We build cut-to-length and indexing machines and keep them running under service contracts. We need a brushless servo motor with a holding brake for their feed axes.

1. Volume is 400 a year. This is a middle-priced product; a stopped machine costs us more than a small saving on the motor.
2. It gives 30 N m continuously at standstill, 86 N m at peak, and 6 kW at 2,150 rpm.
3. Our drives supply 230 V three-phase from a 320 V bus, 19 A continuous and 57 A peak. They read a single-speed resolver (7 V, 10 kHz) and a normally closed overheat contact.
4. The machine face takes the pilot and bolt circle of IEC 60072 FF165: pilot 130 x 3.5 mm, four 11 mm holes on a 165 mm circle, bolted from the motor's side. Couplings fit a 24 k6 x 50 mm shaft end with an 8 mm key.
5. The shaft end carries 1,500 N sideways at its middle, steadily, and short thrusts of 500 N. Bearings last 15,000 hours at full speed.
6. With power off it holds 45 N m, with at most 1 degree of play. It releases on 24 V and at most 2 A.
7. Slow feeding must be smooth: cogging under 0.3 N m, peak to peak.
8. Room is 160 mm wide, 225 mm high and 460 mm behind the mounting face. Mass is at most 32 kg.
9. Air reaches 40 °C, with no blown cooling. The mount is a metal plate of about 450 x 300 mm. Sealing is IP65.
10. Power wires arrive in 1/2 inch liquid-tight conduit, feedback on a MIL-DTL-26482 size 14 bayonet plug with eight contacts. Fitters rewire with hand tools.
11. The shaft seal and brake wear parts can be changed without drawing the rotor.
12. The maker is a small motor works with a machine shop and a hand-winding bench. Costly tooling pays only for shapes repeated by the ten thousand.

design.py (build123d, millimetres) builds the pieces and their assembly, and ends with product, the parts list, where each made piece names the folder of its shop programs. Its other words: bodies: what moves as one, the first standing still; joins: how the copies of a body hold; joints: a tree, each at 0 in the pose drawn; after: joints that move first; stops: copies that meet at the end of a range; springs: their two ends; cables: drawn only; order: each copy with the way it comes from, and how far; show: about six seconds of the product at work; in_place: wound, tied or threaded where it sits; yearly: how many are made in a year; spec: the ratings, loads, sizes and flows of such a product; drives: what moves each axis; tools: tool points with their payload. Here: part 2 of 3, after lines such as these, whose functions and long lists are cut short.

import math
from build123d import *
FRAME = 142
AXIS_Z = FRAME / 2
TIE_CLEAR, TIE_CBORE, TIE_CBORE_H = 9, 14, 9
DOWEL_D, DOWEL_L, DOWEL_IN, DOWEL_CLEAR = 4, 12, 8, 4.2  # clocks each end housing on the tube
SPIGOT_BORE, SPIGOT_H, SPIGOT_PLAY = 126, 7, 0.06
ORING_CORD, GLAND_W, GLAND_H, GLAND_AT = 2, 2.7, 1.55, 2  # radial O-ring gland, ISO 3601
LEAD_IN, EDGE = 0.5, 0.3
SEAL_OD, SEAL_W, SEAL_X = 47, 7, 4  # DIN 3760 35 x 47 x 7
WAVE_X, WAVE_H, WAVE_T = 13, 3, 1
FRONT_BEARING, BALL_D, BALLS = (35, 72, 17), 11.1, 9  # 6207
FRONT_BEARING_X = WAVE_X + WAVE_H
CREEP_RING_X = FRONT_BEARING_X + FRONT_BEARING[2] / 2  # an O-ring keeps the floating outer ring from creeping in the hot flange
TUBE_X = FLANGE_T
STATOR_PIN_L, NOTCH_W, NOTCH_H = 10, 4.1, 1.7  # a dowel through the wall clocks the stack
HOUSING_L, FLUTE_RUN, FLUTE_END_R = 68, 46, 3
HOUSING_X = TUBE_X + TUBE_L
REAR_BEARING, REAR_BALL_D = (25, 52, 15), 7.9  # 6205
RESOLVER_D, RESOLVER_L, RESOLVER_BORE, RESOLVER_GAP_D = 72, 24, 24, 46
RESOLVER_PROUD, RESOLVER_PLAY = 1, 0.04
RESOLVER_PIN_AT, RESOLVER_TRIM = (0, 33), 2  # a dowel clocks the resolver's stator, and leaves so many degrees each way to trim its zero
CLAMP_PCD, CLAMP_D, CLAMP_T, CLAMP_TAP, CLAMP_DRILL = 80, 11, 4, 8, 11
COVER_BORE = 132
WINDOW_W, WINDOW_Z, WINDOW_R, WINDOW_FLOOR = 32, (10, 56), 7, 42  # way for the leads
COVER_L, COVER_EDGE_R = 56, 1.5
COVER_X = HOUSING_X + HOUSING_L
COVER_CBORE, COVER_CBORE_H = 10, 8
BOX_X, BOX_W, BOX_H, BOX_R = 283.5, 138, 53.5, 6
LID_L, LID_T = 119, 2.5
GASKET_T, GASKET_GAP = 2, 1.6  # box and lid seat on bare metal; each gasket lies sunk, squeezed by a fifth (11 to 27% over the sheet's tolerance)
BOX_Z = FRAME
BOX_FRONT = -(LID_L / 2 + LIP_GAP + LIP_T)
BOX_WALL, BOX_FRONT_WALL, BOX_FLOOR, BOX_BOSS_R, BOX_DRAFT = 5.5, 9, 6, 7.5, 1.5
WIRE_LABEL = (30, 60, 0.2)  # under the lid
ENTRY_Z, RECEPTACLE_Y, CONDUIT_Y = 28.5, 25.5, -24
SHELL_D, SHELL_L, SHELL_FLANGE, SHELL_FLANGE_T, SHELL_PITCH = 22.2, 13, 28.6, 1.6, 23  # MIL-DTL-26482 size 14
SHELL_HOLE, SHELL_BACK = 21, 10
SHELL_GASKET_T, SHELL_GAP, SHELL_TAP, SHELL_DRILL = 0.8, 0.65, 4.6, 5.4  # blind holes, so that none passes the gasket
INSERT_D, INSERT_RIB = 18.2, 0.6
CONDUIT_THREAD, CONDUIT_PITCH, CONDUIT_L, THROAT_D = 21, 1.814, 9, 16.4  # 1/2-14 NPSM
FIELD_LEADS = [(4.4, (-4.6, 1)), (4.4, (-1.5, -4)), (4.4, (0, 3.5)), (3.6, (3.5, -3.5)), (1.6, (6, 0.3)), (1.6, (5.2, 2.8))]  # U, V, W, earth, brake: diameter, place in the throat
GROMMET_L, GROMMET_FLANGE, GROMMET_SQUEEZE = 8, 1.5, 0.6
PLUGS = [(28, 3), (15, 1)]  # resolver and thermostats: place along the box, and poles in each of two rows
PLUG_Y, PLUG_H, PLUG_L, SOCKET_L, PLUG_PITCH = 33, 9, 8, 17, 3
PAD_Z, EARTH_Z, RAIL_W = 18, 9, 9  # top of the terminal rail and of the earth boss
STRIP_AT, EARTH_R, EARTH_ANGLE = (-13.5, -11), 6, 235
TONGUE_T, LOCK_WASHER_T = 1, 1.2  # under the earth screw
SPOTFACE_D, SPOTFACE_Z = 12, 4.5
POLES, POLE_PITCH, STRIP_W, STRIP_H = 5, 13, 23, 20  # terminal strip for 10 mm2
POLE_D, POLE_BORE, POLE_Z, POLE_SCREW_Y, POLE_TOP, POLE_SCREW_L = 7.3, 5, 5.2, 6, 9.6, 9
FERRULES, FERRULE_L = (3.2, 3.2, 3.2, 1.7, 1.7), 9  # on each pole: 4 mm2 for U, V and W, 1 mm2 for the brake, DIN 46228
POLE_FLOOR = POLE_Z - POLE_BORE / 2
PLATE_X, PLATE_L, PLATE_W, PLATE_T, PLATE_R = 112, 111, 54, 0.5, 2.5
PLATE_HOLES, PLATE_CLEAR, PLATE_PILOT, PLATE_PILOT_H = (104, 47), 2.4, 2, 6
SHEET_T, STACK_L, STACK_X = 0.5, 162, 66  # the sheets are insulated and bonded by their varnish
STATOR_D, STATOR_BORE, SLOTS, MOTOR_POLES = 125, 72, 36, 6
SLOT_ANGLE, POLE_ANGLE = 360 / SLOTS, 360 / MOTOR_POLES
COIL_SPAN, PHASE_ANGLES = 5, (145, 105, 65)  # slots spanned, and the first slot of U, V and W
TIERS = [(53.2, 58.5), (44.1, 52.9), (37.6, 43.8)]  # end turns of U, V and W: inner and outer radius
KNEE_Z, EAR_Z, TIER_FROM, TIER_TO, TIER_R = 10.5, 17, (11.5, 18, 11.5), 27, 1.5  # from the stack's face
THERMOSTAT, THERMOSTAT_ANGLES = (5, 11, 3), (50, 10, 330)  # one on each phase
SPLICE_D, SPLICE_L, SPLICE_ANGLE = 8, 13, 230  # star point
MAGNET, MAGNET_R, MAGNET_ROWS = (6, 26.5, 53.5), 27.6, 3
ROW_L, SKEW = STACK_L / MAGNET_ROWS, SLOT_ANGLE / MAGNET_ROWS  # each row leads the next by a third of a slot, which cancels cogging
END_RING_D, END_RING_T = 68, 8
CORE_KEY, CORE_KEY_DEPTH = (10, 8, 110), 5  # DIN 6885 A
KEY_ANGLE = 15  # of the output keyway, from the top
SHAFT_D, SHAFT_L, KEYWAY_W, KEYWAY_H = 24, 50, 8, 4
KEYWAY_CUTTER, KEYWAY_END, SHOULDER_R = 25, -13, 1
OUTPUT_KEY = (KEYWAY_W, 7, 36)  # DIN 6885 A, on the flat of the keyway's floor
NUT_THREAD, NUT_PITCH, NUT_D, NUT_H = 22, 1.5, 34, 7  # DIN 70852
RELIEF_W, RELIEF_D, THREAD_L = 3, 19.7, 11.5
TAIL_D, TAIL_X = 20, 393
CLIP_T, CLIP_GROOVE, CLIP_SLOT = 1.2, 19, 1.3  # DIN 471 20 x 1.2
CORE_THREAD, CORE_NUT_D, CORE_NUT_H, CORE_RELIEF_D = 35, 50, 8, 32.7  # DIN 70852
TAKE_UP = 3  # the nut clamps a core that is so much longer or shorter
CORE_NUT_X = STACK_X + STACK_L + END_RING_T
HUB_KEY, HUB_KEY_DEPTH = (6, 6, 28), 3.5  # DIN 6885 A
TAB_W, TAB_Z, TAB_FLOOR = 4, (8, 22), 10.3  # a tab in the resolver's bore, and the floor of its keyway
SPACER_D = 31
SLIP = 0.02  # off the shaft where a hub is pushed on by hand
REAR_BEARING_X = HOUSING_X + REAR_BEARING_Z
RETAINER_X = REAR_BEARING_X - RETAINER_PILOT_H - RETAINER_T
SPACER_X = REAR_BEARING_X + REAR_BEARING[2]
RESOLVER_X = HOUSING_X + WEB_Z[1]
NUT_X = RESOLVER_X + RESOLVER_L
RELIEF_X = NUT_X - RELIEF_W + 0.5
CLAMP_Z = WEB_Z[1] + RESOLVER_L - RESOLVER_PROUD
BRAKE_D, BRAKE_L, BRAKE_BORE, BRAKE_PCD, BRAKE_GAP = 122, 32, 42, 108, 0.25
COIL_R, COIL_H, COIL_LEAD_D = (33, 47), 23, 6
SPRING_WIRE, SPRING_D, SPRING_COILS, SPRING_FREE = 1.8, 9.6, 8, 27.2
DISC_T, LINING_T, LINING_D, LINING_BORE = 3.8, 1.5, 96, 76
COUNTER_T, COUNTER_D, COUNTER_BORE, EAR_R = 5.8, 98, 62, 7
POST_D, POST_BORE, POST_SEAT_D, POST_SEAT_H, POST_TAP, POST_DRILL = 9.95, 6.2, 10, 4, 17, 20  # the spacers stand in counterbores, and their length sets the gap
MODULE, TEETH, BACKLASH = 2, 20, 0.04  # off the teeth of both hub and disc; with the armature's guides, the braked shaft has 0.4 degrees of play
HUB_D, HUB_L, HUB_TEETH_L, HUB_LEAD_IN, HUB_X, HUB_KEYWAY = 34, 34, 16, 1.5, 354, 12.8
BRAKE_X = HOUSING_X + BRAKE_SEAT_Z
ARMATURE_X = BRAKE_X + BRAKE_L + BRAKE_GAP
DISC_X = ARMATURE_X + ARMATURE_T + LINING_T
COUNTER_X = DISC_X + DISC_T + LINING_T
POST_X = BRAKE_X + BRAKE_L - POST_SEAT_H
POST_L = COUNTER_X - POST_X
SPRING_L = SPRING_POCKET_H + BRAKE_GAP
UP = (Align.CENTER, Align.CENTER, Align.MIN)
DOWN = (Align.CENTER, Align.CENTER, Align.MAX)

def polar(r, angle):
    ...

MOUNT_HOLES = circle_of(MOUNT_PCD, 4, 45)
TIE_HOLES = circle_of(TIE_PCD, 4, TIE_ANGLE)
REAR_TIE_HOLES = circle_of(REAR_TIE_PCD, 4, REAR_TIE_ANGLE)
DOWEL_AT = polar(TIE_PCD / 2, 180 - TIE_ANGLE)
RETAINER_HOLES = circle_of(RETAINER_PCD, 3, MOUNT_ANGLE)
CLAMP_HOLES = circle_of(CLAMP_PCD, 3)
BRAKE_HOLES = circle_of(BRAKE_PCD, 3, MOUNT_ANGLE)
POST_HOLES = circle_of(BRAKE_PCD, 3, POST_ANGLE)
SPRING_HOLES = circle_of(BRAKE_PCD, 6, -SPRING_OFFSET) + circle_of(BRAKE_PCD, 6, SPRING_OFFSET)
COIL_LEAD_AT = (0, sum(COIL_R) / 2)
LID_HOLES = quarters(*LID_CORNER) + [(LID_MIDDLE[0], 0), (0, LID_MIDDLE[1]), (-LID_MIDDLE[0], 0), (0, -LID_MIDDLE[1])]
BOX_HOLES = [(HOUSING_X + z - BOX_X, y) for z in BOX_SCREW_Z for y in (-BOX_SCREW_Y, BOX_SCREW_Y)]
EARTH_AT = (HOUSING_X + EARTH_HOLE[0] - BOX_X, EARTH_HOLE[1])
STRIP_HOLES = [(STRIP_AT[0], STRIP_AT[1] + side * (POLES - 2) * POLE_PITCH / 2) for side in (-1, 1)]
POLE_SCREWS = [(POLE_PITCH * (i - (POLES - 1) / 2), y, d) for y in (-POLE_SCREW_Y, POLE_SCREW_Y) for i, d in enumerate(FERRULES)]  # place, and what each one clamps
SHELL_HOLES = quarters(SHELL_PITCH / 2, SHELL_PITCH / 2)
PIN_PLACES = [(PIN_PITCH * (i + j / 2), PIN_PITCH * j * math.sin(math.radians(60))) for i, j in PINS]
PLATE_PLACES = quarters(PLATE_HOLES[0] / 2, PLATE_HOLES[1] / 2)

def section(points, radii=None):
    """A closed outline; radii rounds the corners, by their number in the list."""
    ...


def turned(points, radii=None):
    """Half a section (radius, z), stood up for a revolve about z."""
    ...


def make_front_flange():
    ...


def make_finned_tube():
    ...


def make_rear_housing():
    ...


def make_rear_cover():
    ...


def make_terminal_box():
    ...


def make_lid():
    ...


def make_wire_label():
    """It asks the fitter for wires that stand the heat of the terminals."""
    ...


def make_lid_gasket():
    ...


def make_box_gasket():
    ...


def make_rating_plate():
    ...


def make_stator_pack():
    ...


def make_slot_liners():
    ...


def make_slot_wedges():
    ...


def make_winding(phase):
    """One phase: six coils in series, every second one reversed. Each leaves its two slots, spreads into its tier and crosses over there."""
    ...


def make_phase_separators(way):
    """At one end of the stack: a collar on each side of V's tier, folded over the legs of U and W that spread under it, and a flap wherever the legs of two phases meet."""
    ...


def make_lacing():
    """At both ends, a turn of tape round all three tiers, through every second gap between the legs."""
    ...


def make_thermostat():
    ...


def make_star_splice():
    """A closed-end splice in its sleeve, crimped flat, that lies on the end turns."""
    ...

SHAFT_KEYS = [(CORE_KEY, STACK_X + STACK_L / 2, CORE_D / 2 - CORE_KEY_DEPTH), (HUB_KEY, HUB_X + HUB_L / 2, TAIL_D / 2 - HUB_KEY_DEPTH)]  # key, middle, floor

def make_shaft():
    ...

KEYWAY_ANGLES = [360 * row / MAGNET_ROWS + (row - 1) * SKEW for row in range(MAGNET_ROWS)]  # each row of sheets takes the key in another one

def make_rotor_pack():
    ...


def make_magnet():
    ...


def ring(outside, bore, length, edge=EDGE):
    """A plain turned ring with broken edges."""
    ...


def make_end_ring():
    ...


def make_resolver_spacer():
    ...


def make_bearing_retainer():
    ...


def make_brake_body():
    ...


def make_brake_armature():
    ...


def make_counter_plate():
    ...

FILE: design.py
def involute_teeth(root, tip, thicker):
    """The outline of the hub's teeth between two radii, with their thickness changed by so much."""
    pitch, pressure = MODULE * TEETH / 2, math.radians(20)
    base = pitch * math.cos(pressure)

    def half(r):
        roll = math.acos(min(base / r, 1))
        return math.degrees((math.pi * MODULE / 2 + thicker) / (2 * pitch) + math.tan(pressure) - pressure - math.tan(roll) + roll)

    with BuildSketch(mode=Mode.PRIVATE) as wheel:
        with BuildLine():
            for at in (360 * i / TEETH for i in range(TEETH)):
                for side in (-1, 1):
                    Line(polar(root, at + side * half(base)), polar(base, at + side * half(base)))
                    ThreePointArc(*[polar(r, at + side * half(r)) for r in (base, pitch, tip)])
                ThreePointArc(polar(tip, at - half(tip)), polar(tip, at), polar(tip, at + half(tip)))
                ThreePointArc(polar(root, at + half(base)), polar(root, at + 180 / TEETH), polar(root, at + 360 / TEETH - half(base)))
        make_face()
    return wheel.sketch


def disc_bore():
    pitch = MODULE * TEETH / 2
    return involute_teeth(pitch - 0.7 * MODULE, pitch + 1.15 * MODULE, BACKLASH)


def make_brake_disc():
    with BuildPart() as disc:
        with BuildSketch():
            Circle(LINING_D / 2)
            add(disc_bore(), mode=Mode.SUBTRACT)
        extrude(amount=DISC_T)
    return disc.part


def make_brake_hub():
    pitch = MODULE * TEETH / 2
    with BuildPart() as hub:
        Cylinder(HUB_D / 2, HUB_L, align=UP)
        extrude(Pos(0, 0, HUB_L - HUB_TEETH_L) * involute_teeth(pitch - 1.25 * MODULE, pitch + MODULE, -BACKLASH), amount=HUB_TEETH_L, dir=(0, 0, 1))
        revolve(turned(hub_blank()), Axis.Z, mode=Mode.INTERSECT)
        Box(HUB_KEYWAY, HUB_KEY[0], HUB_L, align=(Align.MIN, Align.CENTER, Align.MIN), mode=Mode.SUBTRACT)
    return hub.part


def hub_blank():
    """The hub before its teeth are cut, with the lead-in that finds the disc."""
    bore, barrel, tip, step = TAIL_D / 2, HUB_D / 2, MODULE * (TEETH + 2) / 2, HUB_L - HUB_TEETH_L
    outside = [(barrel - LEAD_IN, 0), (barrel, LEAD_IN), (barrel, step), (tip - LEAD_IN, step), (tip, step + LEAD_IN), (tip, HUB_L - HUB_LEAD_IN), (tip - HUB_LEAD_IN, HUB_L)]
    return outside + [(bore + 0.3, HUB_L), (bore, HUB_L - 0.3), (bore, 0.3), (bore + 0.3, 0)]


def make_brake_spacer():
    return ring(POST_D, POST_BORE, POST_L)


def make_brake_spring():
    return ring(SPRING_D, SPRING_D - 2 * SPRING_WIRE, SPRING_L, 0)


def make_brake_coil():
    """With the sleeve that guards its leads through the back of the brake body."""
    with BuildPart() as coil:
        add(ring(2 * COIL_R[1] - 0.4, 2 * COIL_R[0] + 0.4, COIL_H - 1, LEAD_IN))
        with BuildSketch():
            with Locations(COIL_LEAD_AT):
                Circle(COIL_LEAD_D / 2 - 0.2)
                Circle(COIL_LEAD_D / 2 - 0.8, mode=Mode.SUBTRACT)
        extrude(amount=COIL_H - BRAKE_L)
    return coil.part


def make_lining():
    return ring(LINING_D, LINING_BORE, LINING_T, 0)


# ---------------------------------------------------------------- bought parts


def make_cap_screw(d, length):
    """ISO 4762."""
    head, key = {3: (5.5, 2.5), 5: (8.5, 4), 6: (10, 5), 8: (13, 6)}[d]
    with BuildPart() as screw:
        revolve(turned([(0, -length), (0.4 * d, -length), (d / 2, 0.1 * d - length), (d / 2, 0), (head / 2, 0), (head / 2, 0.9 * d), (head / 2 - 0.1 * d, d), (0, d)]), Axis.Z)
        with BuildSketch(Plane.XY.offset(d)):
            RegularPolygon(key / 2, 6, major_radius=False)
        extrude(amount=-0.55 * d, mode=Mode.SUBTRACT)
    return screw.part


def domed_screw(d, length, head, rim, crown, height):
    with BuildPart(mode=Mode.PRIVATE) as screw:
        with BuildSketch(Plane.XZ):
            with BuildLine():
                Polyline((crown / 2, height), (0, height), (0, -length), (0.4 * d, -length), (d / 2, 0.1 * d - length), (d / 2, 0), (head / 2, 0), (head / 2, rim))
                RadiusArc((head / 2, rim), (crown / 2, height), -0.45 * head)
            make_face()
        revolve(axis=Axis.Z)
    return screw.part


def make_pan_screw(d, length):
    """ISO 7045, with its cross recess."""
    head, height = {3: (5.6, 2.4), 4: (8, 3.1), 5: (9.5, 3.7)}[d]
    with BuildPart() as screw:
        add(domed_screw(d, length, head, 0.45 * height, 0.5 * head, height))
        for plane in (Plane.XZ, Plane.YZ):
            extrude(plane * section([(-0.55 * d, height), (-0.15 * d, 0.3 * height), (0.15 * d, 0.3 * height), (0.55 * d, height)]), amount=0.11 * d, both=True, mode=Mode.SUBTRACT)
    return screw.part


def make_button_screw(length):
    """ISO 7380 M6."""
    with BuildPart() as screw:
        add(domed_screw(6, length, 10.5, 0.5, 4.8, 3.3))
        with BuildSketch(Plane.XY.offset(3.3)):
            RegularPolygon(2, 6, major_radius=False)
        extrude(amount=-2.1, mode=Mode.SUBTRACT)
    return screw.part


def make_grooved_pin():
    """ISO 8746, 2 x 5: a ridge stands up on both sides of each groove, and is squeezed into the hole's wall."""
    d, length, over, head, height, tip = PLATE_PILOT, 5, 2.15, 3.5, 1.2, 0.6
    with BuildPart() as pin:
        with BuildSketch():
            Circle(d / 2)
            for side in (-17, 17):
                with PolarLocations(over / 2 - 0.07 * d, 3, start_angle=side - 90):
                    Circle(0.07 * d)
            with PolarLocations(d / 2, 3, start_angle=-90):
                Rectangle(0.2 * d, 0.2 * d, rotation=45, mode=Mode.SUBTRACT)
        extrude(amount=tip - length)
        with Locations((0, 0, tip / 2 - length)):
            Cone(0.38 * d, 0.49 * d, tip)
        with BuildSketch(Plane.XZ):
            with BuildLine():
                TangentArc((0, height), (head / 2, 0), tangent=(1, 0))
                Polyline((head / 2, 0), (0, 0), (0, height))
            make_face()
        revolve(axis=Axis.Z)
    return pin.part


def make_spring_washer():
    """DIN 127 B, M5, pressed flat."""
    with BuildPart() as washer:
        add(ring(9.2, 5.6, LOCK_WASHER_T, 0))
        with Locations(Location((4.6, 0, LOCK_WASHER_T / 2), (30, 0, 0))):
            Box(4.6, 0.3, 4 * LOCK_WASHER_T, mode=Mode.SUBTRACT)
    return washer.part


def make_dowel(length):
    with BuildPart() as dowel:
        Cylinder(DOWEL_D / 2, length, align=UP)
        chamfer(dowel.edges().filter_by(GeomType.CIRCLE), 0.4)
    return dowel.part


def make_key(width, height, length):
    with BuildPart() as key:
        with BuildSketch():
            SlotOverall(length, width)
        extrude(amount=height)
        chamfer(key.edges().group_by(Axis.Z)[0] + key.edges().group_by(Axis.Z)[-1], width / 20)
    return key.part


def make_inner_ring(bore, outside, width, ball):
    """With the balls that run on it."""
    with BuildPart() as inner:
        add(ring(bore + 0.32 * (outside - bore), bore, width))
        with Locations((0, 0, width / 2)):
            with PolarLocations((bore + outside) / 4, BALLS):
                Sphere(ball / 2)
    return inner.part


def make_outer_ring(bore, outside, width, ball):
    """With its seals."""
    with BuildPart() as outer:
        add(ring(outside, bore + 0.32 * (outside - bore) + 0.6, width))
        with Locations((0, 0, width / 2)):
            Cylinder(outside / 2 - 0.16 * (outside - bore), width - 3, mode=Mode.SUBTRACT)
            Torus((bore + outside) / 4, ball / 2 + 0.03, mode=Mode.SUBTRACT)
    return outer.part


def make_wave_washer():
    def wave(radius):
        rise = (WAVE_H - WAVE_T) / 2
        return Edge.make_spline([(*polar(radius, a), rise + rise * math.cos(math.radians(3 * a))) for a in range(0, 360, 10)], periodic=True)

    with BuildPart() as washer:
        extrude(Face.make_surface_from_curves(wave(30.5), wave(FRONT_BEARING[1] / 2 - 0.2)), amount=WAVE_T, dir=(0, 0, 1))
    return washer.part


def make_shaft_seal():
    """Its back is at z = 0. The sprung lip faces out of the motor, and grease lies between it and the second lip."""
    r, h, w = FRONT_BEARING[0] / 2, (SEAL_OD - FRONT_BEARING[0]) / 2, SEAL_W
    case = [(0.93, 0), (1, 0.1), (1, 0.9), (0.93, 1), (0.76, 1), (0.72, 0.95), (0.72, 0.28)]
    lip = [(0.3, 0.28), (0.25, 0.42), (0.3, 0.56), (0.3, 0.76), (0.36, 0.8), (0.36, 0.88), (0.3, 0.95), (0.23, 0.95), (0, 0.72), (0.205, 0.28), (0.2, 0.18), (0, 0.1), (0, 0.04), (0.22, 0.04), (0.22, 0)]
    with BuildPart() as seal:
        revolve(turned([(r + a * h, b * w) for a, b in case] + [(r + a * w, b * w) for a, b in lip]), Axis.Z)
        with Locations((0, 0, 0.66 * w)):
            Torus(r + 0.34 * w, 0.07 * w)  # garter spring
    return seal.part


def make_o_ring(bore):
    with BuildPart() as o_ring:
        Torus((bore + ORING_CORD) / 2, ORING_CORD / 2)
    return o_ring.part


def make_circlip(groove, thickness, lug, back):
    """DIN 471."""
    inner, across = groove / 2, 0.95 * lug
    eye = math.degrees(math.asin(across / (inner + lug / 2)))
    with BuildPart() as clip:
        with BuildSketch():
            with Locations((0, 0.2 * back)):
                Circle(inner + 0.8 * back)
            with Locations((0, -0.6 * inner)):
                Rectangle(2 * across + lug, inner + lug, align=(Align.CENTER, Align.MAX))
            Circle(inner + lug, mode=Mode.INTERSECT)
            Circle(inner, mode=Mode.SUBTRACT)
            Rectangle(2 * across - lug, inner + 2 * lug, align=(Align.CENTER, Align.MAX), mode=Mode.SUBTRACT)
            with Locations(polar(inner + lug / 2, eye - 90), polar(inner + lug / 2, -eye - 90)):
                Circle(lug / 4, mode=Mode.SUBTRACT)
        extrude(amount=thickness)
    return clip.part


def make_resolver_stator():
    """Steel case, with the end turns sunk in both faces and a block that the leads leave from."""
    r, bore, sunk = (RESOLVER_D - RESOLVER_PLAY) / 2, RESOLVER_GAP_D / 2 + 0.4, 1.5
    with BuildPart() as stator:
        front = [(bore, sunk), (r - 3, sunk), (r - 3, 0), (r - LEAD_IN, 0), (r, LEAD_IN)]
        revolve(turned(front + [(x, RESOLVER_L - z) for x, z in front[::-1]]), Axis.Z)
        with Locations((0, r - 8, RESOLVER_L - sunk)):
            Box(10, 6, 6, align=UP)
        with Locations((0, r)):  # the notch for the dowel
            trim = RESOLVER_PIN_AT[1] * math.radians(RESOLVER_TRIM)
            Box(DOWEL_D + 2 * trim, 2 * (r - RESOLVER_PIN_AT[1]) + DOWEL_D + 1, DOWEL_L - DOWEL_IN + 0.5, align=UP, mode=Mode.SUBTRACT)
    return stator.part


def make_resolver_rotor():
    r, bore, hub = RESOLVER_GAP_D / 2, RESOLVER_BORE / 2, SPACER_D / 2
    with BuildPart() as rotor:
        front = [(bore, 0.3), (bore + 0.3, 0), (hub, 0), (hub, 2), (r, 2), (r, 10.5), (r - 3, 10.5)]
        revolve(turned(front + [(x, RESOLVER_L - z) for x, z in front[::-1]]), Axis.Z)
        with Locations((TAB_FLOOR + 0.2, 0, TAB_Z[0])):
            Box(TAB_W, TAB_W - 2 * SLIP, TAB_Z[1] - TAB_Z[0], align=(Align.MIN, Align.CENTER, Align.MIN))
    return rotor.part


def make_resolver_clamp():
    """A servo clamp: its heel stands on the housing, and its toe presses the stator's rim."""
    with BuildPart() as clamp:
        Cylinder(CLAMP_D / 2, CLAMP_T, align=UP)
        Hole(3.2 / 2)
        with Locations((CLAMP_D / 4, 0)):
            Box(CLAMP_D, CLAMP_D, RESOLVER_PROUD, align=(Align.MAX, Align.CENTER, Align.MIN), mode=Mode.SUBTRACT)
    return clamp.part


def make_slotted_nut(d, outside, height, slot):
    """DIN 70852."""
    with BuildPart() as nut:
        add(ring(outside, d, height, LEAD_IN))
        with PolarLocations(outside / 2, 4):
            Box(slot, slot, height, align=UP, mode=Mode.SUBTRACT)
    return nut.part


def receptacle_flange():
    with BuildSketch(mode=Mode.PRIVATE) as flange:
        RectangleRounded(SHELL_FLANGE, SHELL_FLANGE, (SHELL_FLANGE - SHELL_PITCH) / 2)
        with Locations(*SHELL_HOLES):
            Circle(3.2 / 2, mode=Mode.SUBTRACT)
    return flange.sketch


def make_receptacle_gasket():
    with BuildPart() as gasket:
        extrude(receptacle_flange(), amount=SHELL_GASKET_T)
        Hole(SHELL_HOLE / 2)
    return gasket.part


def make_receptacle_shell():
    with BuildPart() as shell:
        extrude(receptacle_flange(), amount=SHELL_FLANGE_T)
        Cylinder(SHELL_D / 2, SHELL_L, align=UP)
        Cylinder(SHELL_HOLE / 2 - 0.2, SHELL_BACK, align=DOWN)
        with Locations(*[Rot(0, 0, a) * Pos(SHELL_D / 2, 0, SHELL_L - 3) * Rot(0, 90, 0) for a in (30, 150, 270)]):
            Cylinder(1, 2.4)  # bayonet pins
        Hole(INSERT_D / 2)
        Cylinder(INSERT_D / 2 + INSERT_RIB, 3, mode=Mode.SUBTRACT)
    return shell.part


def make_receptacle_insert():
    with BuildPart() as insert:
        with BuildSketch(Plane.XY.offset(-SHELL_BACK)):
            Circle(INSERT_D / 2)
        extrude(amount=SHELL_BACK + 4)
        Cylinder(INSERT_D / 2 + INSERT_RIB, 3)  # the rib that holds it in the shell
        add(make_receptacle_pins(), mode=Mode.SUBTRACT)
    return insert.part


def make_receptacle_pins():
    with BuildPart() as pins:
        with Locations(*[(x, y, -SHELL_BACK) for x, y in PIN_PLACES]):
            Cylinder(0.5, SHELL_BACK + SHELL_L - 2.5, align=UP)
            Cylinder(0.9, 4, align=DOWN)  # solder cups
        with Locations(*PIN_PLACES):
            Cylinder(0.9, 3)  # collars
    return pins.part


def make_conduit_fitting():
    """Body of a 1/2 inch liquid-tight conduit connector; z = 0 is the box wall."""
    crests = [p for z in (16, 17.4, 18.8, 20.2) for p in ((13, z), (13.75, z + 0.7))]
    with BuildPart() as fitting:
        outside = [(CONDUIT_THREAD / 2 - 1, -CONDUIT_L), (CONDUIT_THREAD / 2, 1 - CONDUIT_L), (CONDUIT_THREAD / 2, 6), (13, 6), (13, 12.5), (13.4, 12.5), (13.4, 15.6), *crests, (13, 22)]
        revolve(turned(outside + [(11, 22), (11, 13), (THROAT_D / 2, 11), (THROAT_D / 2, LEAD_IN - CONDUIT_L), (THROAT_D / 2 + LEAD_IN, -CONDUIT_L)]), Axis.Z)
        with BuildSketch(Plane.XY.offset(7.5)):
            RegularPolygon(13.75, 6, major_radius=False)
            Circle(15.2, mode=Mode.INTERSECT)
            Circle(12, mode=Mode.SUBTRACT)
        extrude(amount=5)
    return fitting.part


def make_lead_grommet():
    """Squeezed into the fitting's throat from inside the box, it grips and seals each lead."""
    with BuildPart() as grommet:
        with Locations((0, 0, -CONDUIT_L)):
            Cylinder(THROAT_D / 2 + GROMMET_SQUEEZE, GROMMET_L, align=UP)
            Cylinder(CONDUIT_THREAD / 2 - 1, GROMMET_FLANGE, align=DOWN)
        for d, (y, z) in FIELD_LEADS:
            with Locations((-y, z)):
                Hole(d / 2, 2 * CONDUIT_L)
    return grommet.part


def make_feedback_socket(poles):
    """Its mouth is at y = 0, and its ramp catches the plug's latch."""
    with BuildPart() as socket:
        Box((poles + 1) * PLUG_PITCH, SOCKET_L, PLUG_H, align=(Align.CENTER, Align.MIN, Align.MIN))
        extrude(Plane.YZ * section([(1, PLUG_H), (4, PLUG_H), (4, PLUG_H + 0.8)]), amount=1.5, both=True)
        with Locations((0, 0, PLUG_H / 2)):
            Box((poles + 1) * PLUG_PITCH - 2.4, 2 * PLUG_L, PLUG_H - 2.4, mode=Mode.SUBTRACT)
    return socket.part


def make_feedback_plug(poles):
    width = (poles + 1) * PLUG_PITCH
    with BuildPart() as plug:
        with Locations((0, 0, PLUG_H / 2)):
            Box(width - 2.5, 2 * PLUG_L, PLUG_H - 2.5)
            Box(width - 1, PLUG_L, PLUG_H - 1, align=(Align.CENTER, Align.MAX, Align.CENTER))
        latch = [(-4, -1), (-2.5, -1), (-2.5, 1.2), (4.05, 1.2), (4.05, 0.1), (5, 0.1), (6.5, 2.2), (-7, 2.2), (-7, 1.2), (-4, 1.2)]
        extrude(Plane.YZ * section([(y, PLUG_H + z) for y, z in latch]), amount=1.5, both=True)
    return plug.part


def make_sealing_ring():
    with BuildPart() as seal:
        revolve(turned([(CONDUIT_THREAD / 2 + 0.1, 0), (13.5, 0), (13.5, 2), (15, 2), (15, 6), (CONDUIT_THREAD / 2 + 0.1, 6)], {4: 1}), Axis.Z)
    return seal.part

def make_strip_housing():
    with BuildPart() as housing:
        Box(POLES * POLE_PITCH - 3, 6.5, 2.5, align=UP)
        with GridLocations(POLE_PITCH, 1, POLES, 1):
            Box(POLE_PITCH - 1, STRIP_W, POLE_TOP, align=UP)
        with GridLocations(POLE_PITCH, 2 * POLE_SCREW_Y, POLES, 2):
            Cylinder(4.25, STRIP_H, align=UP)
            with Locations((0, 0, POLE_Z)):
                Cylinder(2.5, STRIP_H, align=UP, mode=Mode.SUBTRACT)
            with Locations((0, 0, POLE_Z + POLE_D / 2)):
                Cylinder(3.45, STRIP_H, align=UP, mode=Mode.SUBTRACT)
        with GridLocations(POLE_PITCH, 1, POLES - 1, 1):
            Hole(4.1 / 2)
        with GridLocations(POLE_PITCH, 1, POLES, 1):
            with Locations(Location((0, 0, POLE_Z), (90, 0, 0))):
                Hole(POLE_D / 2 + 0.03)
    return housing.part


def make_strip_tubes():
    with BuildPart() as tubes:
        with GridLocations(POLE_PITCH, 1, POLES, 1):
            with Locations(Location((0, 0, POLE_Z), (90, 0, 0))):
                Cylinder(POLE_D / 2, STRIP_W - 4)
                Hole(POLE_BORE / 2)
            with Locations((0, -POLE_SCREW_Y, POLE_Z), (0, POLE_SCREW_Y, POLE_Z)):
                Cylinder(2.03, STRIP_H, align=UP, mode=Mode.SUBTRACT)
    return tubes.part


def make_strip_screws():
    with BuildPart() as screws:
        with Locations(*[(x, y, POLE_FLOOR + d + POLE_SCREW_L) for x, y, d in POLE_SCREWS]):
            Cylinder(2, POLE_SCREW_L, align=DOWN)
            Cylinder(3.2, 2.8, align=UP)
            with Locations((0, 0, 2.8)):
                Box(7, 0.8, 1.8, mode=Mode.SUBTRACT)
    return screws.part


def make_ferrule(d):
    with BuildPart() as ferrule:
        Cylinder(d / 2, FERRULE_L, rotation=(90, 0, 0))
        chamfer(ferrule.edges().filter_by(GeomType.CIRCLE), EDGE)
    return ferrule.part


def make_ring_terminal():
    with BuildPart() as terminal:
        with BuildSketch():
            Circle(9.5 / 2)
            Rectangle(8.1, 4.8, align=(Align.MIN, Align.CENTER))
            Circle(5.3 / 2, mode=Mode.SUBTRACT)
        extrude(amount=TONGUE_T)
        with BuildSketch(Plane.YZ.offset(7.5)):
            with Locations((0, 2.8)):
                Circle(2.8)
                Circle(1.8, mode=Mode.SUBTRACT)
        extrude(amount=6.2)
    return terminal.part


# ---------------------------------------------------------------- places


def on_axis(x, angle=0, at=(0, 0)):
    """A place x behind the mounting face, looking to the rear, turned about the motor's axis."""
    return Pos(x, 0, AXIS_Z) * Location(Plane.YZ) * Rot(0, 0, angle) * Pos(*at)


def in_box(x, y, z):
    return Pos(BOX_X + x, y, BOX_Z + z)


def on_wall(y):
    """An entry in the front wall of the box, looking toward the shaft."""
    return in_box(BOX_FRONT, y, ENTRY_Z) * Location(Plane((0, 0, 0), x_dir=(0, -1, 0), z_dir=(-1, 0, 0)))


FLIP = Rot(180, 0, 0)
ON_SIDE = Pos(PLATE_X, -FRAME / 2, AXIS_Z) * Location(Plane.XZ)
STRIP = in_box(*STRIP_AT, PAD_Z) * Rot(0, 0, 90)
SHELL = on_wall(RECEPTACLE_Y) * Pos(0, 0, SHELL_GAP)
RESOLVER_PLUG, THERMOSTAT_PLUG = [in_box(x, PLUG_Y, BOX_FLOOR) for x, _ in PLUGS]
GLAND = GLAND_AT + GLAND_W / 2
SQUEEZE = (GASKET_T + GASKET_GAP) / 2
ROW_ANGLES = [KEY_ANGLE - angle for angle in KEYWAY_ANGLES]
END_TURNS_X, TIER_MIDDLES = STACK_X + STACK_L + TIER_TO, [sum(tier) / 2 for tier in TIERS]

if __name__ == "__main__":
    stator_pack, rotor_pack, magnet, end_ring, thermostat = make_stator_pack(), make_rotor_pack(), make_magnet(), make_end_ring(), make_thermostat()
    spring, spacer, lining, circlip, clamp = make_brake_spring(), make_brake_spacer(), make_lining(), make_circlip(CLIP_GROOVE, CLIP_T, 4, 2.6), make_resolver_clamp()
    tube_ring, dowel, grooved_pin = make_o_ring(SPIGOT_BORE - 4), make_dowel(DOWEL_L), make_grooved_pin()
    ferrule, brake_ferrule = make_ferrule(max(FERRULES)), make_ferrule(min(FERRULES))
    flange_screw, housing_screw, cover_screw = make_cap_screw(8, 30), make_cap_screw(6, 70), make_cap_screw(5, 60)
    retainer_screw, clamp_screw, brake_screw, plate_screw = make_cap_screw(5, 16), make_cap_screw(3, 10), make_cap_screw(6, 45), make_button_screw(35)
    box_screw, lid_screw, shell_screw, strip_screw = make_cap_screw(5, 14), make_pan_screw(4, 12), make_cap_screw(3, 6), make_pan_screw(3, 16)
    assembly = Compound(children=[
        on_axis(TUBE_X) * make_finned_tube(),  # Finned tube-1
        on_axis(0) * make_front_flange(),  # Front flange-1
        on_axis(HOUSING_X) * make_rear_housing(),  # Rear housing-1
        on_axis(COVER_X) * make_rear_cover(),  # Rear cover-1
        *[on_axis(TIE_CBORE_H, 0, p) * FLIP * flange_screw for p in TIE_HOLES],  # Flange screw
        *[on_axis(COVER_X - TIE_CBORE_H, 0, p) * housing_screw for p in REAR_TIE_HOLES],  # Housing screw
        *[on_axis(COVER_X + COVER_L - COVER_CBORE_H, 0, p) * cover_screw for p in MOUNT_HOLES],  # Cover screw
        *[on_axis(x, 0, DOWEL_AT) * dowel for x in (TUBE_X + DOWEL_IN - DOWEL_L, HOUSING_X - DOWEL_IN)],  # Dowel
        on_axis(RESOLVER_X - DOWEL_IN, 0, RESOLVER_PIN_AT) * dowel,  # Resolver dowel-1
        *[on_axis(x) * tube_ring for x in (TUBE_X + GLAND, HOUSING_X - GLAND)],  # Tube O-ring
        on_axis(COVER_X + GLAND) * make_o_ring(COVER_BORE - 4),  # Cover O-ring-1
        ON_SIDE * make_rating_plate(),  # Rating plate-1
        *[ON_SIDE * Pos(u, v, PLATE_T) * grooved_pin for u, v in PLATE_PLACES],  # Grooved pin
        ON_SIDE * Pos(0, 0, -STATOR_PIN_L) * make_dowel(STATOR_PIN_L),  # Stator dowel-1
        on_axis(STACK_X) * stator_pack,  # Stator lamination pack-1
        on_axis(STACK_X) * make_slot_liners(),  # Slot liners-1
        on_axis(STACK_X) * make_slot_wedges(),  # Slot wedges-1
        on_axis(STACK_X, PHASE_ANGLES[0]) * make_winding(0),  # Winding U-1
        on_axis(STACK_X, PHASE_ANGLES[1]) * make_winding(1),  # Winding V-1
        on_axis(STACK_X, PHASE_ANGLES[2]) * make_winding(2),  # Winding W-1
        on_axis(STACK_X) * make_phase_separators(-1),  # Front phase separators-1
        on_axis(STACK_X + STACK_L) * make_phase_separators(1),  # Rear phase separators-1
        on_axis(STACK_X) * make_lacing(),  # Lacing-1
        *[on_axis(END_TURNS_X, angle, (r, 0)) * thermostat for r, angle in zip(TIER_MIDDLES, THERMOSTAT_ANGLES)],  # Thermostat
        on_axis(END_TURNS_X, SPLICE_ANGLE, (TIER_MIDDLES[1], 0)) * make_star_splice(),  # Star point splice-1
        on_axis(0, KEY_ANGLE) * make_shaft(),  # Shaft-1
        *[on_axis(x, KEY_ANGLE) * end_ring for x in (STACK_X - END_RING_T, STACK_X + STACK_L)],  # End ring
        *[on_axis(STACK_X + row * ROW_L, angle) * rotor_pack for row, angle in enumerate(ROW_ANGLES)],  # Rotor lamination pack
        *[on_axis(STACK_X + (row + 0.5) * ROW_L - MAGNET[2] / 2, angle + pole * POLE_ANGLE, (MAGNET_R, 0)) * magnet for row, angle in enumerate(ROW_ANGLES) for pole in range(MOTOR_POLES)],  # Magnet
        on_axis(SHAFT_KEYS[0][1], KEY_ANGLE, (SHAFT_KEYS[0][2], 0)) * Rot(0, 90, 0) * make_key(*CORE_KEY),  # Core key-1
        on_axis(KEYWAY_END - OUTPUT_KEY[2] / 2, KEY_ANGLE + 90, (SHAFT_D / 2 - KEYWAY_H, 0)) * Rot(0, 90, 0) * make_key(*OUTPUT_KEY),  # Output key-1
        on_axis(CORE_NUT_X, KEY_ANGLE) * make_slotted_nut(CORE_THREAD, CORE_NUT_D, CORE_NUT_H, 5),  # Core nut-1
        on_axis(SEAL_X + SEAL_W) * FLIP * make_shaft_seal(),  # Shaft seal-1
        on_axis(CREEP_RING_X) * make_o_ring(FRONT_BEARING[1] - 1),  # Bearing O-ring-1
        on_axis(WAVE_X) * make_wave_washer(),  # Wave washer-1
        on_axis(FRONT_BEARING_X) * make_inner_ring(*FRONT_BEARING, BALL_D),  # Front bearing inner ring-1
        on_axis(FRONT_BEARING_X) * make_outer_ring(*FRONT_BEARING, BALL_D),  # Front bearing outer ring-1
        on_axis(REAR_BEARING_X) * make_inner_ring(*REAR_BEARING, REAR_BALL_D),  # Rear bearing inner ring-1
        on_axis(REAR_BEARING_X) * make_outer_ring(*REAR_BEARING, REAR_BALL_D),  # Rear bearing outer ring-1
        on_axis(RETAINER_X) * make_bearing_retainer(),  # Bearing retainer-1
        *[on_axis(RETAINER_X, 0, p) * FLIP * retainer_screw for p in RETAINER_HOLES],  # Retainer screw
        on_axis(SPACER_X) * make_resolver_spacer(),  # Resolver spacer-1
        on_axis(RESOLVER_X, KEY_ANGLE) * make_resolver_rotor(),  # Resolver rotor-1
        on_axis(NUT_X, KEY_ANGLE) * make_slotted_nut(NUT_THREAD, NUT_D, NUT_H, 4),  # Resolver nut-1
        on_axis(RESOLVER_X) * make_resolver_stator(),  # Resolver stator-1
        *[on_axis(HOUSING_X + CLAMP_Z, a, CLAMP_HOLES[0]) * clamp for a in (0, 120, 240)],  # Resolver clamp
        *[on_axis(HOUSING_X + CLAMP_Z + CLAMP_T, 0, p) * clamp_screw for p in CLAMP_HOLES],  # Clamp screw
        on_axis(BRAKE_X) * make_brake_body(),  # Brake body-1
        on_axis(BRAKE_X + BRAKE_L - COIL_H) * make_brake_coil(),  # Brake coil-1
        *[on_axis(ARMATURE_X - SPRING_L, 0, p) * spring for p in SPRING_HOLES],  # Brake spring
        *[on_axis(POST_X, 0, p) * spacer for p in POST_HOLES],  # Brake spacer
        on_axis(ARMATURE_X) * make_brake_armature(),  # Brake armature-1
        on_axis(DISC_X, KEY_ANGLE) * make_brake_disc(),  # Brake disc-1
        *[on_axis(x, KEY_ANGLE) * lining for x in (DISC_X - LINING_T, DISC_X + DISC_T)],  # Brake lining
        on_axis(COUNTER_X) * make_counter_plate(),  # Counter plate-1
        *[on_axis(COUNTER_X + COUNTER_T, 0, p) * plate_screw for p in POST_HOLES],  # Counter plate screw
        *[on_axis(BRAKE_X + BRAKE_L, 0, p) * brake_screw for p in BRAKE_HOLES],  # Brake screw
        on_axis(HUB_X, KEY_ANGLE) * make_brake_hub(),  # Brake hub-1
        on_axis(SHAFT_KEYS[1][1], KEY_ANGLE, (SHAFT_KEYS[1][2], 0)) * Rot(0, 90, 0) * make_key(*HUB_KEY),  # Hub key-1
        *[on_axis(x, KEY_ANGLE) * circlip for x in (HUB_X - CLIP_SLOT + 0.05, HUB_X + HUB_L + 0.05)],  # Circlip
        Pos(HOUSING_X + HOUSING_L / 2, 0, BOX_Z - SQUEEZE) * make_box_gasket(),  # Box gasket-1
        in_box(0, 0, 0) * make_terminal_box(),  # Terminal box-1
        *[in_box(x, y, SPOTFACE_Z) * box_screw for x, y in BOX_HOLES],  # Box screw
        STRIP * make_strip_housing(),  # Terminal strip housing-1
        STRIP * make_strip_tubes(),  # Terminal strip tubes-1
        STRIP * make_strip_screws(),  # Terminal strip screws-1
        *[STRIP * Pos(x, y, POLE_FLOOR + d / 2) * ferrule for x, y, d in POLE_SCREWS if d == max(FERRULES)],  # Ferrule
        *[STRIP * Pos(x, y, POLE_FLOOR + d / 2) * brake_ferrule for x, y, d in POLE_SCREWS if d == min(FERRULES)],  # Brake ferrule
        *[in_box(x, y, PAD_Z + POLE_TOP) * strip_screw for x, y in STRIP_HOLES],  # Strip screw
        in_box(*EARTH_AT, EARTH_Z) * Rot(0, 0, EARTH_ANGLE) * make_ring_terminal(),  # Earth terminal-1
        in_box(*EARTH_AT, EARTH_Z + TONGUE_T) * make_spring_washer(),  # Earth washer-1
        in_box(*EARTH_AT, EARTH_Z + TONGUE_T + LOCK_WASHER_T) * make_pan_screw(5, 20),  # Earth screw-1
        on_wall(RECEPTACLE_Y) * Pos(0, 0, (SHELL_GAP - SHELL_GASKET_T) / 2) * make_receptacle_gasket(),  # Receptacle gasket-1
        SHELL * make_receptacle_shell(),  # Receptacle shell-1
        SHELL * make_receptacle_insert(),  # Receptacle insert-1
        SHELL * make_receptacle_pins(),  # Receptacle pins-1
        *[SHELL * Pos(x, y, SHELL_FLANGE_T) * shell_screw for x, y in SHELL_HOLES],  # Receptacle screw
        on_wall(CONDUIT_Y) * make_sealing_ring(),  # Conduit sealing ring-1
        on_wall(CONDUIT_Y) * make_conduit_fitting(),  # Conduit fitting-1
        on_wall(CONDUIT_Y) * make_lead_grommet(),  # Lead grommet-1
        RESOLVER_PLUG * make_feedback_socket(PLUGS[0][1]),  # Resolver socket-1
        RESOLVER_PLUG * make_feedback_plug(PLUGS[0][1]),  # Resolver plug-1
        THERMOSTAT_PLUG * make_feedback_socket(PLUGS[1][1]),  # Thermostat socket-1
        THERMOSTAT_PLUG * make_feedback_plug(PLUGS[1][1]),  # Thermostat plug-1
        in_box(0, 0, BOX_H - SQUEEZE) * make_lid_gasket(),  # Lid gasket-1
        in_box(0, 0, BOX_H) * make_lid(),  # Lid-1
        in_box(0, 0, BOX_H - WIRE_LABEL[2]) * make_wire_label(),  # Wire label-1
        *[in_box(x, y, BOX_H + LID_T) * lid_screw for x, y in LID_HOLES],  # Lid screw
    ])


# ---------------------------------------------------------------- product

def copies(name, count):
    return [f"{name}-{i + 1}" for i in range(count)]


def made(folder, material, finish):
    return {"folder": folder, "material": material, "finish": finish}


def bought(name, material, finish, grams, **more):
    return {"bought": name, "material": material, "finish": finish, "grams": grams, **more}


def put(names, way, travel):
    return {"put": [names] if isinstance(names, str) else names, "from": way, "travel": travel}


def thread(male, d, pitch, start, end):
    return {"male": male, "d": d, "pitch": pitch, "from": list(start), "to": list(end)}


def lead(d, finish, *points):
    """A wire in the frame, through points (x, y, z) with its direction at each."""
    return {"d": d, "finish": finish, "through": [["frame", list(p), list(way)] for p, way in points]}


FRONT, REAR, TOP, BOTTOM, NEAR = [-1, 0, 0], [1, 0, 0], [0, 0, 1], [0, 0, -1], [0, -1, 0]
OVER_KEY = [0, *polar(1, KEY_ANGLE)]
OVER_OUTPUT_KEY = [0, *polar(1, KEY_ANGLE + 90)]
PAINT = "#2a2a2d paint"
STATOR_PACK, ROTOR_PACKS, MAGNETS = "Stator lamination pack-1", copies("Rotor lamination pack", MAGNET_ROWS), copies("Magnet", MOTOR_POLES * MAGNET_ROWS)
ROWS = [(ROTOR_PACKS[row], MAGNETS[row * MOTOR_POLES:(row + 1) * MOTOR_POLES]) for row in range(MAGNET_ROWS)]
WINDINGS, THERMOSTATS = ["Winding U-1", "Winding V-1", "Winding W-1"], copies("Thermostat", 3)
WINDING = "enamelled copper winding wire 0.85 mm, class H, inverter grade, 5 in hand, 78 turns, 19 A"
SEPARATORS = "aramid phase paper 0.25 mm, two collars and 18 flaps"
RESOLVER = "frameless brushless resolver 72 x 24, bore 24 with a key tab, notched case, single speed, 7 V 10 kHz"
RECEPTACLE = "bayonet box receptacle MIL-DTL-26482 size 14, 8 pins fitted, 7.5 A, sealed"
FEEDBACK_PLUG = "keyed and latched wire-to-wire connector, {} poles in two rows, 3 mm pitch, 5 A, heat-stabilised for 125 C, on a self-adhesive base"
TERMINALS = "terminal strip, 5 poles, 10 mm2, 450 V, 57 A, thermoset body for 150 C"
FRONT_BEARING_NAME = "sealed ball bearing 6207-2RS2/C3, 35 x 72 x 17, FKM seals, grease for 160 C"
REAR_BEARING_NAME = "sealed ball bearing 6205-2RS2/C3, 25 x 52 x 15, FKM seals, grease for 160 C"

# Where the wires end
WALL_X, ENTRY = BOX_X + BOX_FRONT, BOX_Z + ENTRY_Z
STRIP_X = BOX_X + STRIP_AT[0]
POLE_ENDS = [(STRIP_AT[1] + x, BOX_Z + PAD_Z + POLE_FLOOR + d / 2) for x, _, d in POLE_SCREWS[:POLES]]  # U, V, W, brake plus, brake minus
CUPS = sorted((WALL_X - SHELL_GAP + SHELL_BACK + 4, RECEPTACLE_Y - x, ENTRY + y) for x, y in PIN_PLACES)
PLUG_WAYS = [(BOX_X + x + PLUG_PITCH * ((poles - 1) / 2 - i), BOX_Z + BOX_FLOOR + PLUG_H / 2 + PLUG_PITCH * row) for x, poles in PLUGS for i in range(poles) for row in (0.5, -0.5)]  # x, z
LEAD_RUN = AXIS_Z + WINDOW_FLOOR + 7  # height at which the stator's leads enter the window
FAR = [0, 1, 0]


def over_end_turns(x, radius, angle):
    """A point x behind the rear end turns."""
    y, z = polar(radius, angle)
    return (END_TURNS_X + x, y, AXIS_Z + z)


def around(angle, way):
    return [0, *polar(way, angle + 90)]


def phase_lead(phase, y, rise):
    """4 mm2, from the start of a phase, over the rear end turns, up through the window, to the terminal strip."""
    angle, r = PHASE_ANGLES[phase] - SLOT_ANGLE, TIER_MIDDLES[phase]
    way = math.copysign(1, 90 - angle)
    bend = [(over_end_turns(12, (r + TIER_MIDDLES[1]) / 2, angle + 14 * way), around(angle + 14 * way, way))] * (abs(angle - 90) > POLE_ANGLE / 2)
    return lead(3.6, "black rubber", (over_end_turns(-1, r, angle), REAR), *bend, ((HOUSING_X + WINDOW_Z[0], y, LEAD_RUN), REAR), ((rise - 14, y, LEAD_RUN), REAR), ((rise, y, LEAD_RUN + 14), TOP),
                ((rise, y, BOX_Z + 2), TOP), *from_pole(phase, REAR)[::-1])


def star_lead(phase):
    """Sleeved, from the far end of a phase, over the end turns, into the splice."""
    start, r, end = PHASE_ANGLES[phase] + COIL_SPAN * SLOT_ANGLE, TIER_MIDDLES[phase], SPLICE_ANGLE - 5
    run = [(over_end_turns(8, r, angle), around(angle, 1)) for angle in range(round(start) + 12, SPLICE_ANGLE - 15, 30)]
    return lead(3, "white plastic", (over_end_turns(-1, r, start), REAR), *run, (over_end_turns(SPLICE_D / 2, 0.6 * TIER_MIDDLES[1] + 0.4 * r, end), around(SPLICE_ANGLE, 1)))


def from_pole(i, side):
    """The ferrule in one side of a pole, and the mouth that its lead leaves by."""
    return [((STRIP_X + side[0] * x, *POLE_ENDS[i]), FRONT) for x in (POLE_SCREW_Y + FERRULE_L / 2 - 1, STRIP_W / 2)]


def field_lead(i, finish, terminal, cut, way):
    """From its terminal, out through the grommet and the conduit fitting, to its cut end."""
    d, place = FIELD_LEADS[i]
    y, z = CONDUIT_Y + place[0], ENTRY + place[1]
    return lead(d, finish, *terminal, ((WALL_X + CONDUIT_L, y, z), FRONT), ((WALL_X - 17, y, z), FRONT), ((WALL_X - cut[0], CONDUIT_Y + cut[1], ENTRY + cut[2]), way))


def brake_lead(pole, y):
    """From the coil, through its sleeve and the window, to the terminal strip."""
    z, rise = AXIS_Z + COIL_LEAD_AT[1], BRAKE_X - 8
    return lead(1.6, "blue plastic", ((BRAKE_X + BRAKE_L - COIL_H + 1, y, z), FRONT), ((BRAKE_X, y, z), FRONT), ((rise + 2, y, z + 7), TOP), ((rise - 1, y - 1, BOX_Z + 2), TOP),
                ((rise - 20, POLE_ENDS[pole][0], POLE_ENDS[pole][1] + 3), FRONT), *from_pole(pole, REAR)[::-1])


def signal_lead(way, finish, *points):
    """Up through the window, into its plug."""
    x, z = PLUG_WAYS[way]
    return lead(1.2, finish, *points, ((x, 8 + PLUG_PITCH * (way % 2), BOX_Z - 2), TOP), ((x, WINDOW_W / 2 + 3, z), FAR), ((x, PLUG_Y - PLUG_L + 1, z), FAR))


def resolver_lead(way, finish):
    x, y, z = NUT_X + 1.5, 1.4 * (way - 2.5), AXIS_Z + RESOLVER_D / 2 - 6
    return signal_lead(way, finish, ((x, y, z), TOP), ((x - 0.3, y + 6.5, z + 15), TOP))


def thermostat_pin(phase, side):
    """Where a lead leaves one end of a thermostat."""
    return (over_end_turns(THERMOSTAT[2] - 1, TIER_MIDDLES[phase], THERMOSTAT_ANGLES[phase] + 4 * side), REAR)


def thermostat_link(phase):
    """From one thermostat to the next."""
    angle, r = THERMOSTAT_ANGLES[phase] - 2 * SLOT_ANGLE, sum(TIER_MIDDLES[phase:phase + 2]) / 2
    return lead(1.2, "yellow plastic", thermostat_pin(phase, -1), (over_end_turns(8, r, angle), around(angle, -1)), (thermostat_pin(phase + 1, 1)[0], FRONT))


def thermostat_lead(way, phase, side):
    """From one end of the chain of thermostats, round to the window."""
    run = [(over_end_turns(14, TIER_MIDDLES[1], angle), around(angle, 1)) for angle in range(-10, THERMOSTAT_ANGLES[0], 25)] * (side < 0)
    return signal_lead(way, "yellow plastic", thermostat_pin(phase, side), *run, ((HOUSING_X + WINDOW_Z[0], 9 + side, LEAD_RUN - 3), REAR))


def receptacle_lead(way, finish):
    """From its socket, round the end of the terminal strip, to a solder cup of the receptacle."""
    (x, z), (cup_x, y, cup_z), back = PLUG_WAYS[way], CUPS[WAY_CUPS[way]], PLUG_Y + SOCKET_L
    turn = (x - PLUG_WAYS[-1][0]) / 3
    return lead(1.2, finish, ((x, back - 1, z), FAR), ((x - 4 - turn, back + 3 + turn, z), FRONT), ((BOX_X, back - 3 + turn, z + 2), [-1, -0.6, 0.3]), ((cup_x + 8, y, cup_z), FRONT), ((cup_x - 1, y, cup_z), FRONT))


def earth_run():
    """From the barrel of the ring terminal, round the near end of the terminal strip."""
    way = polar(1, EARTH_ANGLE)
    barrel = [((BOX_X + EARTH_AT[0] + at * way[0], EARTH_AT[1] + at * way[1], BOX_Z + EARTH_Z + 2.8), [*way, 0]) for at in (9, 14)]
    end = STRIP_AT[1] - POLES * POLE_PITCH / 2
    return barrel + [((STRIP_X, end - 7, BOX_Z + 12), FRONT), ((STRIP_X - 22, end + 8, BOX_Z + 15), [-0.4, 1, 0.3])]


RESOLVER_WIRES = ["red plastic", "black plastic", "white plastic", "green plastic", "orange plastic", "blue plastic"]
WAY_CUPS = [6, 5, 7, 4, 3, 2, 1, 0]

product = {
    "name": "Brushless servo motor, 142 mm frame, with resolver, holding brake and terminal box",
    "yearly": 400,
    "pieces": {
        "Finned tube": made("finned_tube", "aluminium 6063-T6", PAINT),
        "Front flange": made("front_flange", "aluminium A356", PAINT),
        "Rear housing": made("rear_housing", "aluminium A356", PAINT),
        "Rear cover": made("rear_cover", "aluminium A356", PAINT),
        "Terminal box": made("terminal_box", "aluminium A356", PAINT),
        "Lid": made("lid", "aluminium 5052-H32", PAINT),
        "Lid gasket": made("lid_gasket", "rubber FKM", "black rubber"),
        "Box gasket": made("box_gasket", "rubber FKM", "black rubber"),
        "Rating plate": made("rating_plate", "brass C260", "brass"),
        "Stator lamination pack": made("stator_pack", "electrical steel M400-50A", "steel"),
        "Rotor lamination pack": made("rotor_pack", "electrical steel M400-50A", "steel"),
        "Shaft": {**made("shaft", "steel C45", "bright steel"), "threads": [
            thread(True, CORE_THREAD, NUT_PITCH, (0, 0, CORE_NUT_X - TAKE_UP + RELIEF_W), (0, 0, CORE_NUT_X + CORE_NUT_H + TAKE_UP)),
            thread(True, NUT_THREAD, NUT_PITCH, (0, 0, RELIEF_X + RELIEF_W), (0, 0, RELIEF_X + THREAD_L)),
        ]},
        "End ring": made("end_ring", "aluminium 6061-T6", "aluminium"),
        "Bearing retainer": made("bearing_retainer", "mild steel S235", "zinc steel"),
        "Resolver spacer": made("resolver_spacer", "stainless steel 303", "stainless steel"),
        "Brake body": made("brake_body", "mild steel S235", "zinc steel"),
        "Brake armature": made("brake_armature", "mild steel S235", "blackened steel"),
        "Counter plate": made("counter_plate", "mild steel S235", "blackened steel"),
        "Brake disc": made("brake_disc", "steel C45", "blackened steel"),
        "Brake hub": made("brake_hub", "steel C45", "blackened steel"),
        "Brake spacer": made("brake_spacer", "stainless steel 303", "stainless steel"),
        "Brake spring": made("brake_spring", "spring steel", "steel"),
        "Winding U": bought(WINDING + ", outer tier", "copper", "copper", 975),
        "Winding V": bought(WINDING + ", middle tier", "copper", "copper", 975),
        "Winding W": bought(WINDING + ", inner tier", "copper", "copper", 935),
        "Slot liners": bought("aramid paper slot liner 0.25 mm, 36 lengths", "aramid paper", "#e6dcbc plastic", 55),
        "Slot wedges": bought("aramid paper slot cap 0.25 mm, formed to a U, 36 lengths", "aramid paper", "#d8c890 plastic", 14),
        "Front phase separators": bought(SEPARATORS + ", front end", "aramid paper", "#e6dcbc plastic", 4),
        "Rear phase separators": bought(SEPARATORS + ", rear end", "aramid paper", "#e6dcbc plastic", 4),
        "Lacing": bought("glass-fibre lacing tape 2 x 0.3, class H, 3 m", "glass-fibre tape", "white plastic", 3, flexible=True),
        "Thermostat": bought("bimetal winding thermostat, opens at 155 C, 250 V 2.5 A", "steel in a polyester sleeve", "white plastic", 1),
        "Star point splice": bought("closed-end crimp splice 10 mm2, in a glass-fibre sleeve", "copper, tinned", "tin", 3),
        "Magnet": bought("neodymium block magnet N45UH, 53.5 x 26.5 x 6, 180 C", "neodymium", "nickel", 63.5),
        "Brake coil": bought("brake coil of enamelled copper wire 0.53 mm, 860 turns, 24 V 34 W, potted in epoxy", "copper, potted", "copper", 480),
        "Brake lining": bought("friction lining ring 96 x 76 x 1.5, static friction 0.3 or more, ground to thickness", "friction material", "#4a3c30 plastic", 8),
        "Front bearing inner ring": bought(FRONT_BEARING_NAME, "bearing steel 100Cr6", "bright steel", 135),
        "Front bearing outer ring": bought(FRONT_BEARING_NAME, "bearing steel 100Cr6", "bright steel", 155),
        "Rear bearing inner ring": bought(REAR_BEARING_NAME, "bearing steel 100Cr6", "bright steel", 58),
        "Rear bearing outer ring": bought(REAR_BEARING_NAME, "bearing steel 100Cr6", "bright steel", 70),
        "Wave washer": bought("wave spring washer for bearing 6207, 71.6 x 61 x 1, 5 high when free, 300 N at 3", "spring steel", "bright steel", 8.7),
        "Shaft seal": bought("rotary shaft seal 35 x 47 x 7, type AS with two lips, fkm, stainless spring, greased", "rubber FKM", "black rubber", 12),
        "Tube O-ring": {"bought": f"ORING {SPIGOT_BORE - 4}x{ORING_CORD}", "material": "rubber FKM"},

        "Cover O-ring": {"bought": f"ORING {COVER_BORE - 4}x{ORING_CORD}", "material": "rubber FKM"},
        "Bearing O-ring": {"bought": f"ORING {FRONT_BEARING[1] - 1}x{ORING_CORD}", "material": "rubber FKM"},
        "Core key": bought("parallel key DIN6885 A 10 x 8 x 110, steel C45", "steel C45", "bright steel", 67),
        "Hub key": bought("parallel key DIN6885 A 6 x 6 x 28, steel C45", "steel C45", "bright steel", 7.5),
        "Output key": bought("parallel key DIN6885 A 8 x 7 x 36, steel C45", "steel C45", "bright steel", 15),
        "Circlip": bought("shaft circlip DIN 471 20 x 1.2, groove 19 x 1.3", "spring steel", "blackened spring steel", 1.3, flexible=True),
        "Core nut": bought("slotted round nut DIN 70852 M35x1.5, 50 x 8", "steel", "zinc steel", 59, threads=[thread(False, CORE_THREAD, NUT_PITCH, (0, 0, 0), (0, 0, CORE_NUT_H))]),
        "Resolver stator": bought(RESOLVER, "steel and copper", "steel", 290),
        "Resolver rotor": bought(RESOLVER, "steel and copper", "steel", 150),
        "Resolver clamp": bought("servo mount clamp 11 mm, for M3", "stainless steel 303", "stainless steel", 2),
        "Resolver nut": bought("slotted round nut DIN 70852 M22x1.5, 34 x 7", "steel", "zinc steel", 26, threads=[thread(False, NUT_THREAD, NUT_PITCH, (0, 0, 0), (0, 0, NUT_H))]),
        "Receptacle shell": bought(RECEPTACLE, "aluminium", "#6e5c3a paint", 12),
        "Receptacle insert": bought(RECEPTACLE, "rubber CR", "black rubber", 5),
        "Receptacle pins": bought(RECEPTACLE, "brass", "gold", 2),
        "Receptacle gasket": bought("flange gasket for a size 14 receptacle, 0.8 mm, silicone", "silicone", "black rubber", 0.5),
        "Resolver socket": bought(FEEDBACK_PLUG.format(6), "pa6", "black plastic", 1.5),
        "Resolver plug": bought(FEEDBACK_PLUG.format(6), "pa6", "black plastic", 1.5),
        "Thermostat socket": bought(FEEDBACK_PLUG.format(2), "pa6", "black plastic", 0.8),
        "Thermostat plug": bought(FEEDBACK_PLUG.format(2), "pa6", "black plastic", 0.6),
        "Lead grommet": bought("six-hole sealing grommet and strain relief for a 1/2 inch conduit fitting, fkm", "rubber FKM", "black rubber", 2),
        "Conduit fitting": bought("body of a liquid-tight conduit connector 1/2 inch, straight", "zinc steel", "zinc steel", 55, threads=[thread(True, CONDUIT_THREAD, CONDUIT_PITCH, (0, 0, 6), (0, 0, -CONDUIT_L))]),
        "Conduit sealing ring": bought("conduit sealing ring 1/2 inch, steel with a bonded fkm face", "zinc steel", "#a39a66 paint", 9),
        "Terminal strip housing": bought(TERMINALS, "melamine", "white plastic", 15),
        "Terminal strip tubes": bought(TERMINALS, "brass", "brass", 18, threads=[thread(False, 4, 0.7, (x, y, POLE_Z + POLE_BORE / 2), (x, y, POLE_Z + POLE_D / 2 - 0.5)) for x, y, _ in POLE_SCREWS]),
        "Terminal strip screws": bought(TERMINALS, "zinc steel", "zinc steel", 7.5, threads=[thread(True, 4, 0.7, (x, y, POLE_FLOOR + d), (x, y, POLE_FLOOR + d + POLE_SCREW_L)) for x, y, d in POLE_SCREWS]),
        "Ferrule": bought("wire end ferrule DIN 46228, 4 mm2 x 9, bare", "copper, tinned", "tin", 0.2),
        "Brake ferrule": bought("wire end ferrule DIN 46228, 1 mm2 x 9, bare", "copper, tinned", "tin", 0.1),
        "Earth terminal": bought("crimp ring terminal M5, bare, 4-6 mm2", "copper, tinned", "tin", 1.4),
        "Earth washer": bought("spring lock washer M5, DIN 127 B, 5.1 x 9.2 x 1.2", "zinc steel", "zinc steel", 0.36),
        "Dowel": {"bought": "ISO2338 4x12"},
        "Resolver dowel": {"bought": "ISO2338 4x12"},
        "Stator dowel": {"bought": "ISO2338 4x10"},
        "Flange screw": {"bought": "ISO4762 M8x30", "finish": "blackened steel"},
        "Housing screw": {"bought": "ISO4762 M6x70", "finish": "blackened steel"},
        "Cover screw": {"bought": "ISO4762 M5x60", "finish": "blackened steel"},
        "Retainer screw": {"bought": "ISO4762 M5x16"},
        "Clamp screw": {"bought": "ISO4762 M3x10"},
        "Brake screw": {"bought": "ISO4762 M6x45"},
        "Counter plate screw": {"bought": "ISO7380 M6x35"},
        "Box screw": {"bought": "ISO4762 M5x14"},
        "Strip screw": {"bought": "ISO7045 M3x16"},
        "Earth screw": {"bought": "ISO7045 M5x20", "finish": "brass"},
        "Receptacle screw": {"bought": "ISO4762 M3x6", "finish": "blackened steel"},
        "Lid screw": {"bought": "ISO7045 M4x12", "finish": "blackened steel"},
        "Wire label": bought("self-adhesive polyimide label 60 x 30 x 0.2, printed: use wires rated for 150 C", "polyimide", "white plastic", 0.5),
        "Grooved pin": bought("grooved pin 2 x 5, round head, steel, ISO 8746", "mild steel", "zinc steel", 0.18),
    },
    "bodies": {
        "frame": ["Finned tube-1"],
        "rotor": ["Shaft-1", *ROTOR_PACKS, *MAGNETS, *copies("End ring", 2), "Core key-1", "Core nut-1", "Front bearing inner ring-1", "Rear bearing inner ring-1", "Resolver spacer-1",
                  "Resolver rotor-1", "Resolver nut-1", "Brake hub-1", "Hub key-1", "Output key-1", *copies("Circlip", 2),
                  "Brake disc-1", *copies("Brake lining", 2)],  # the disc also floats along the hub's teeth, by half the brake's gap
        "armature": ["Brake armature-1"],
    },
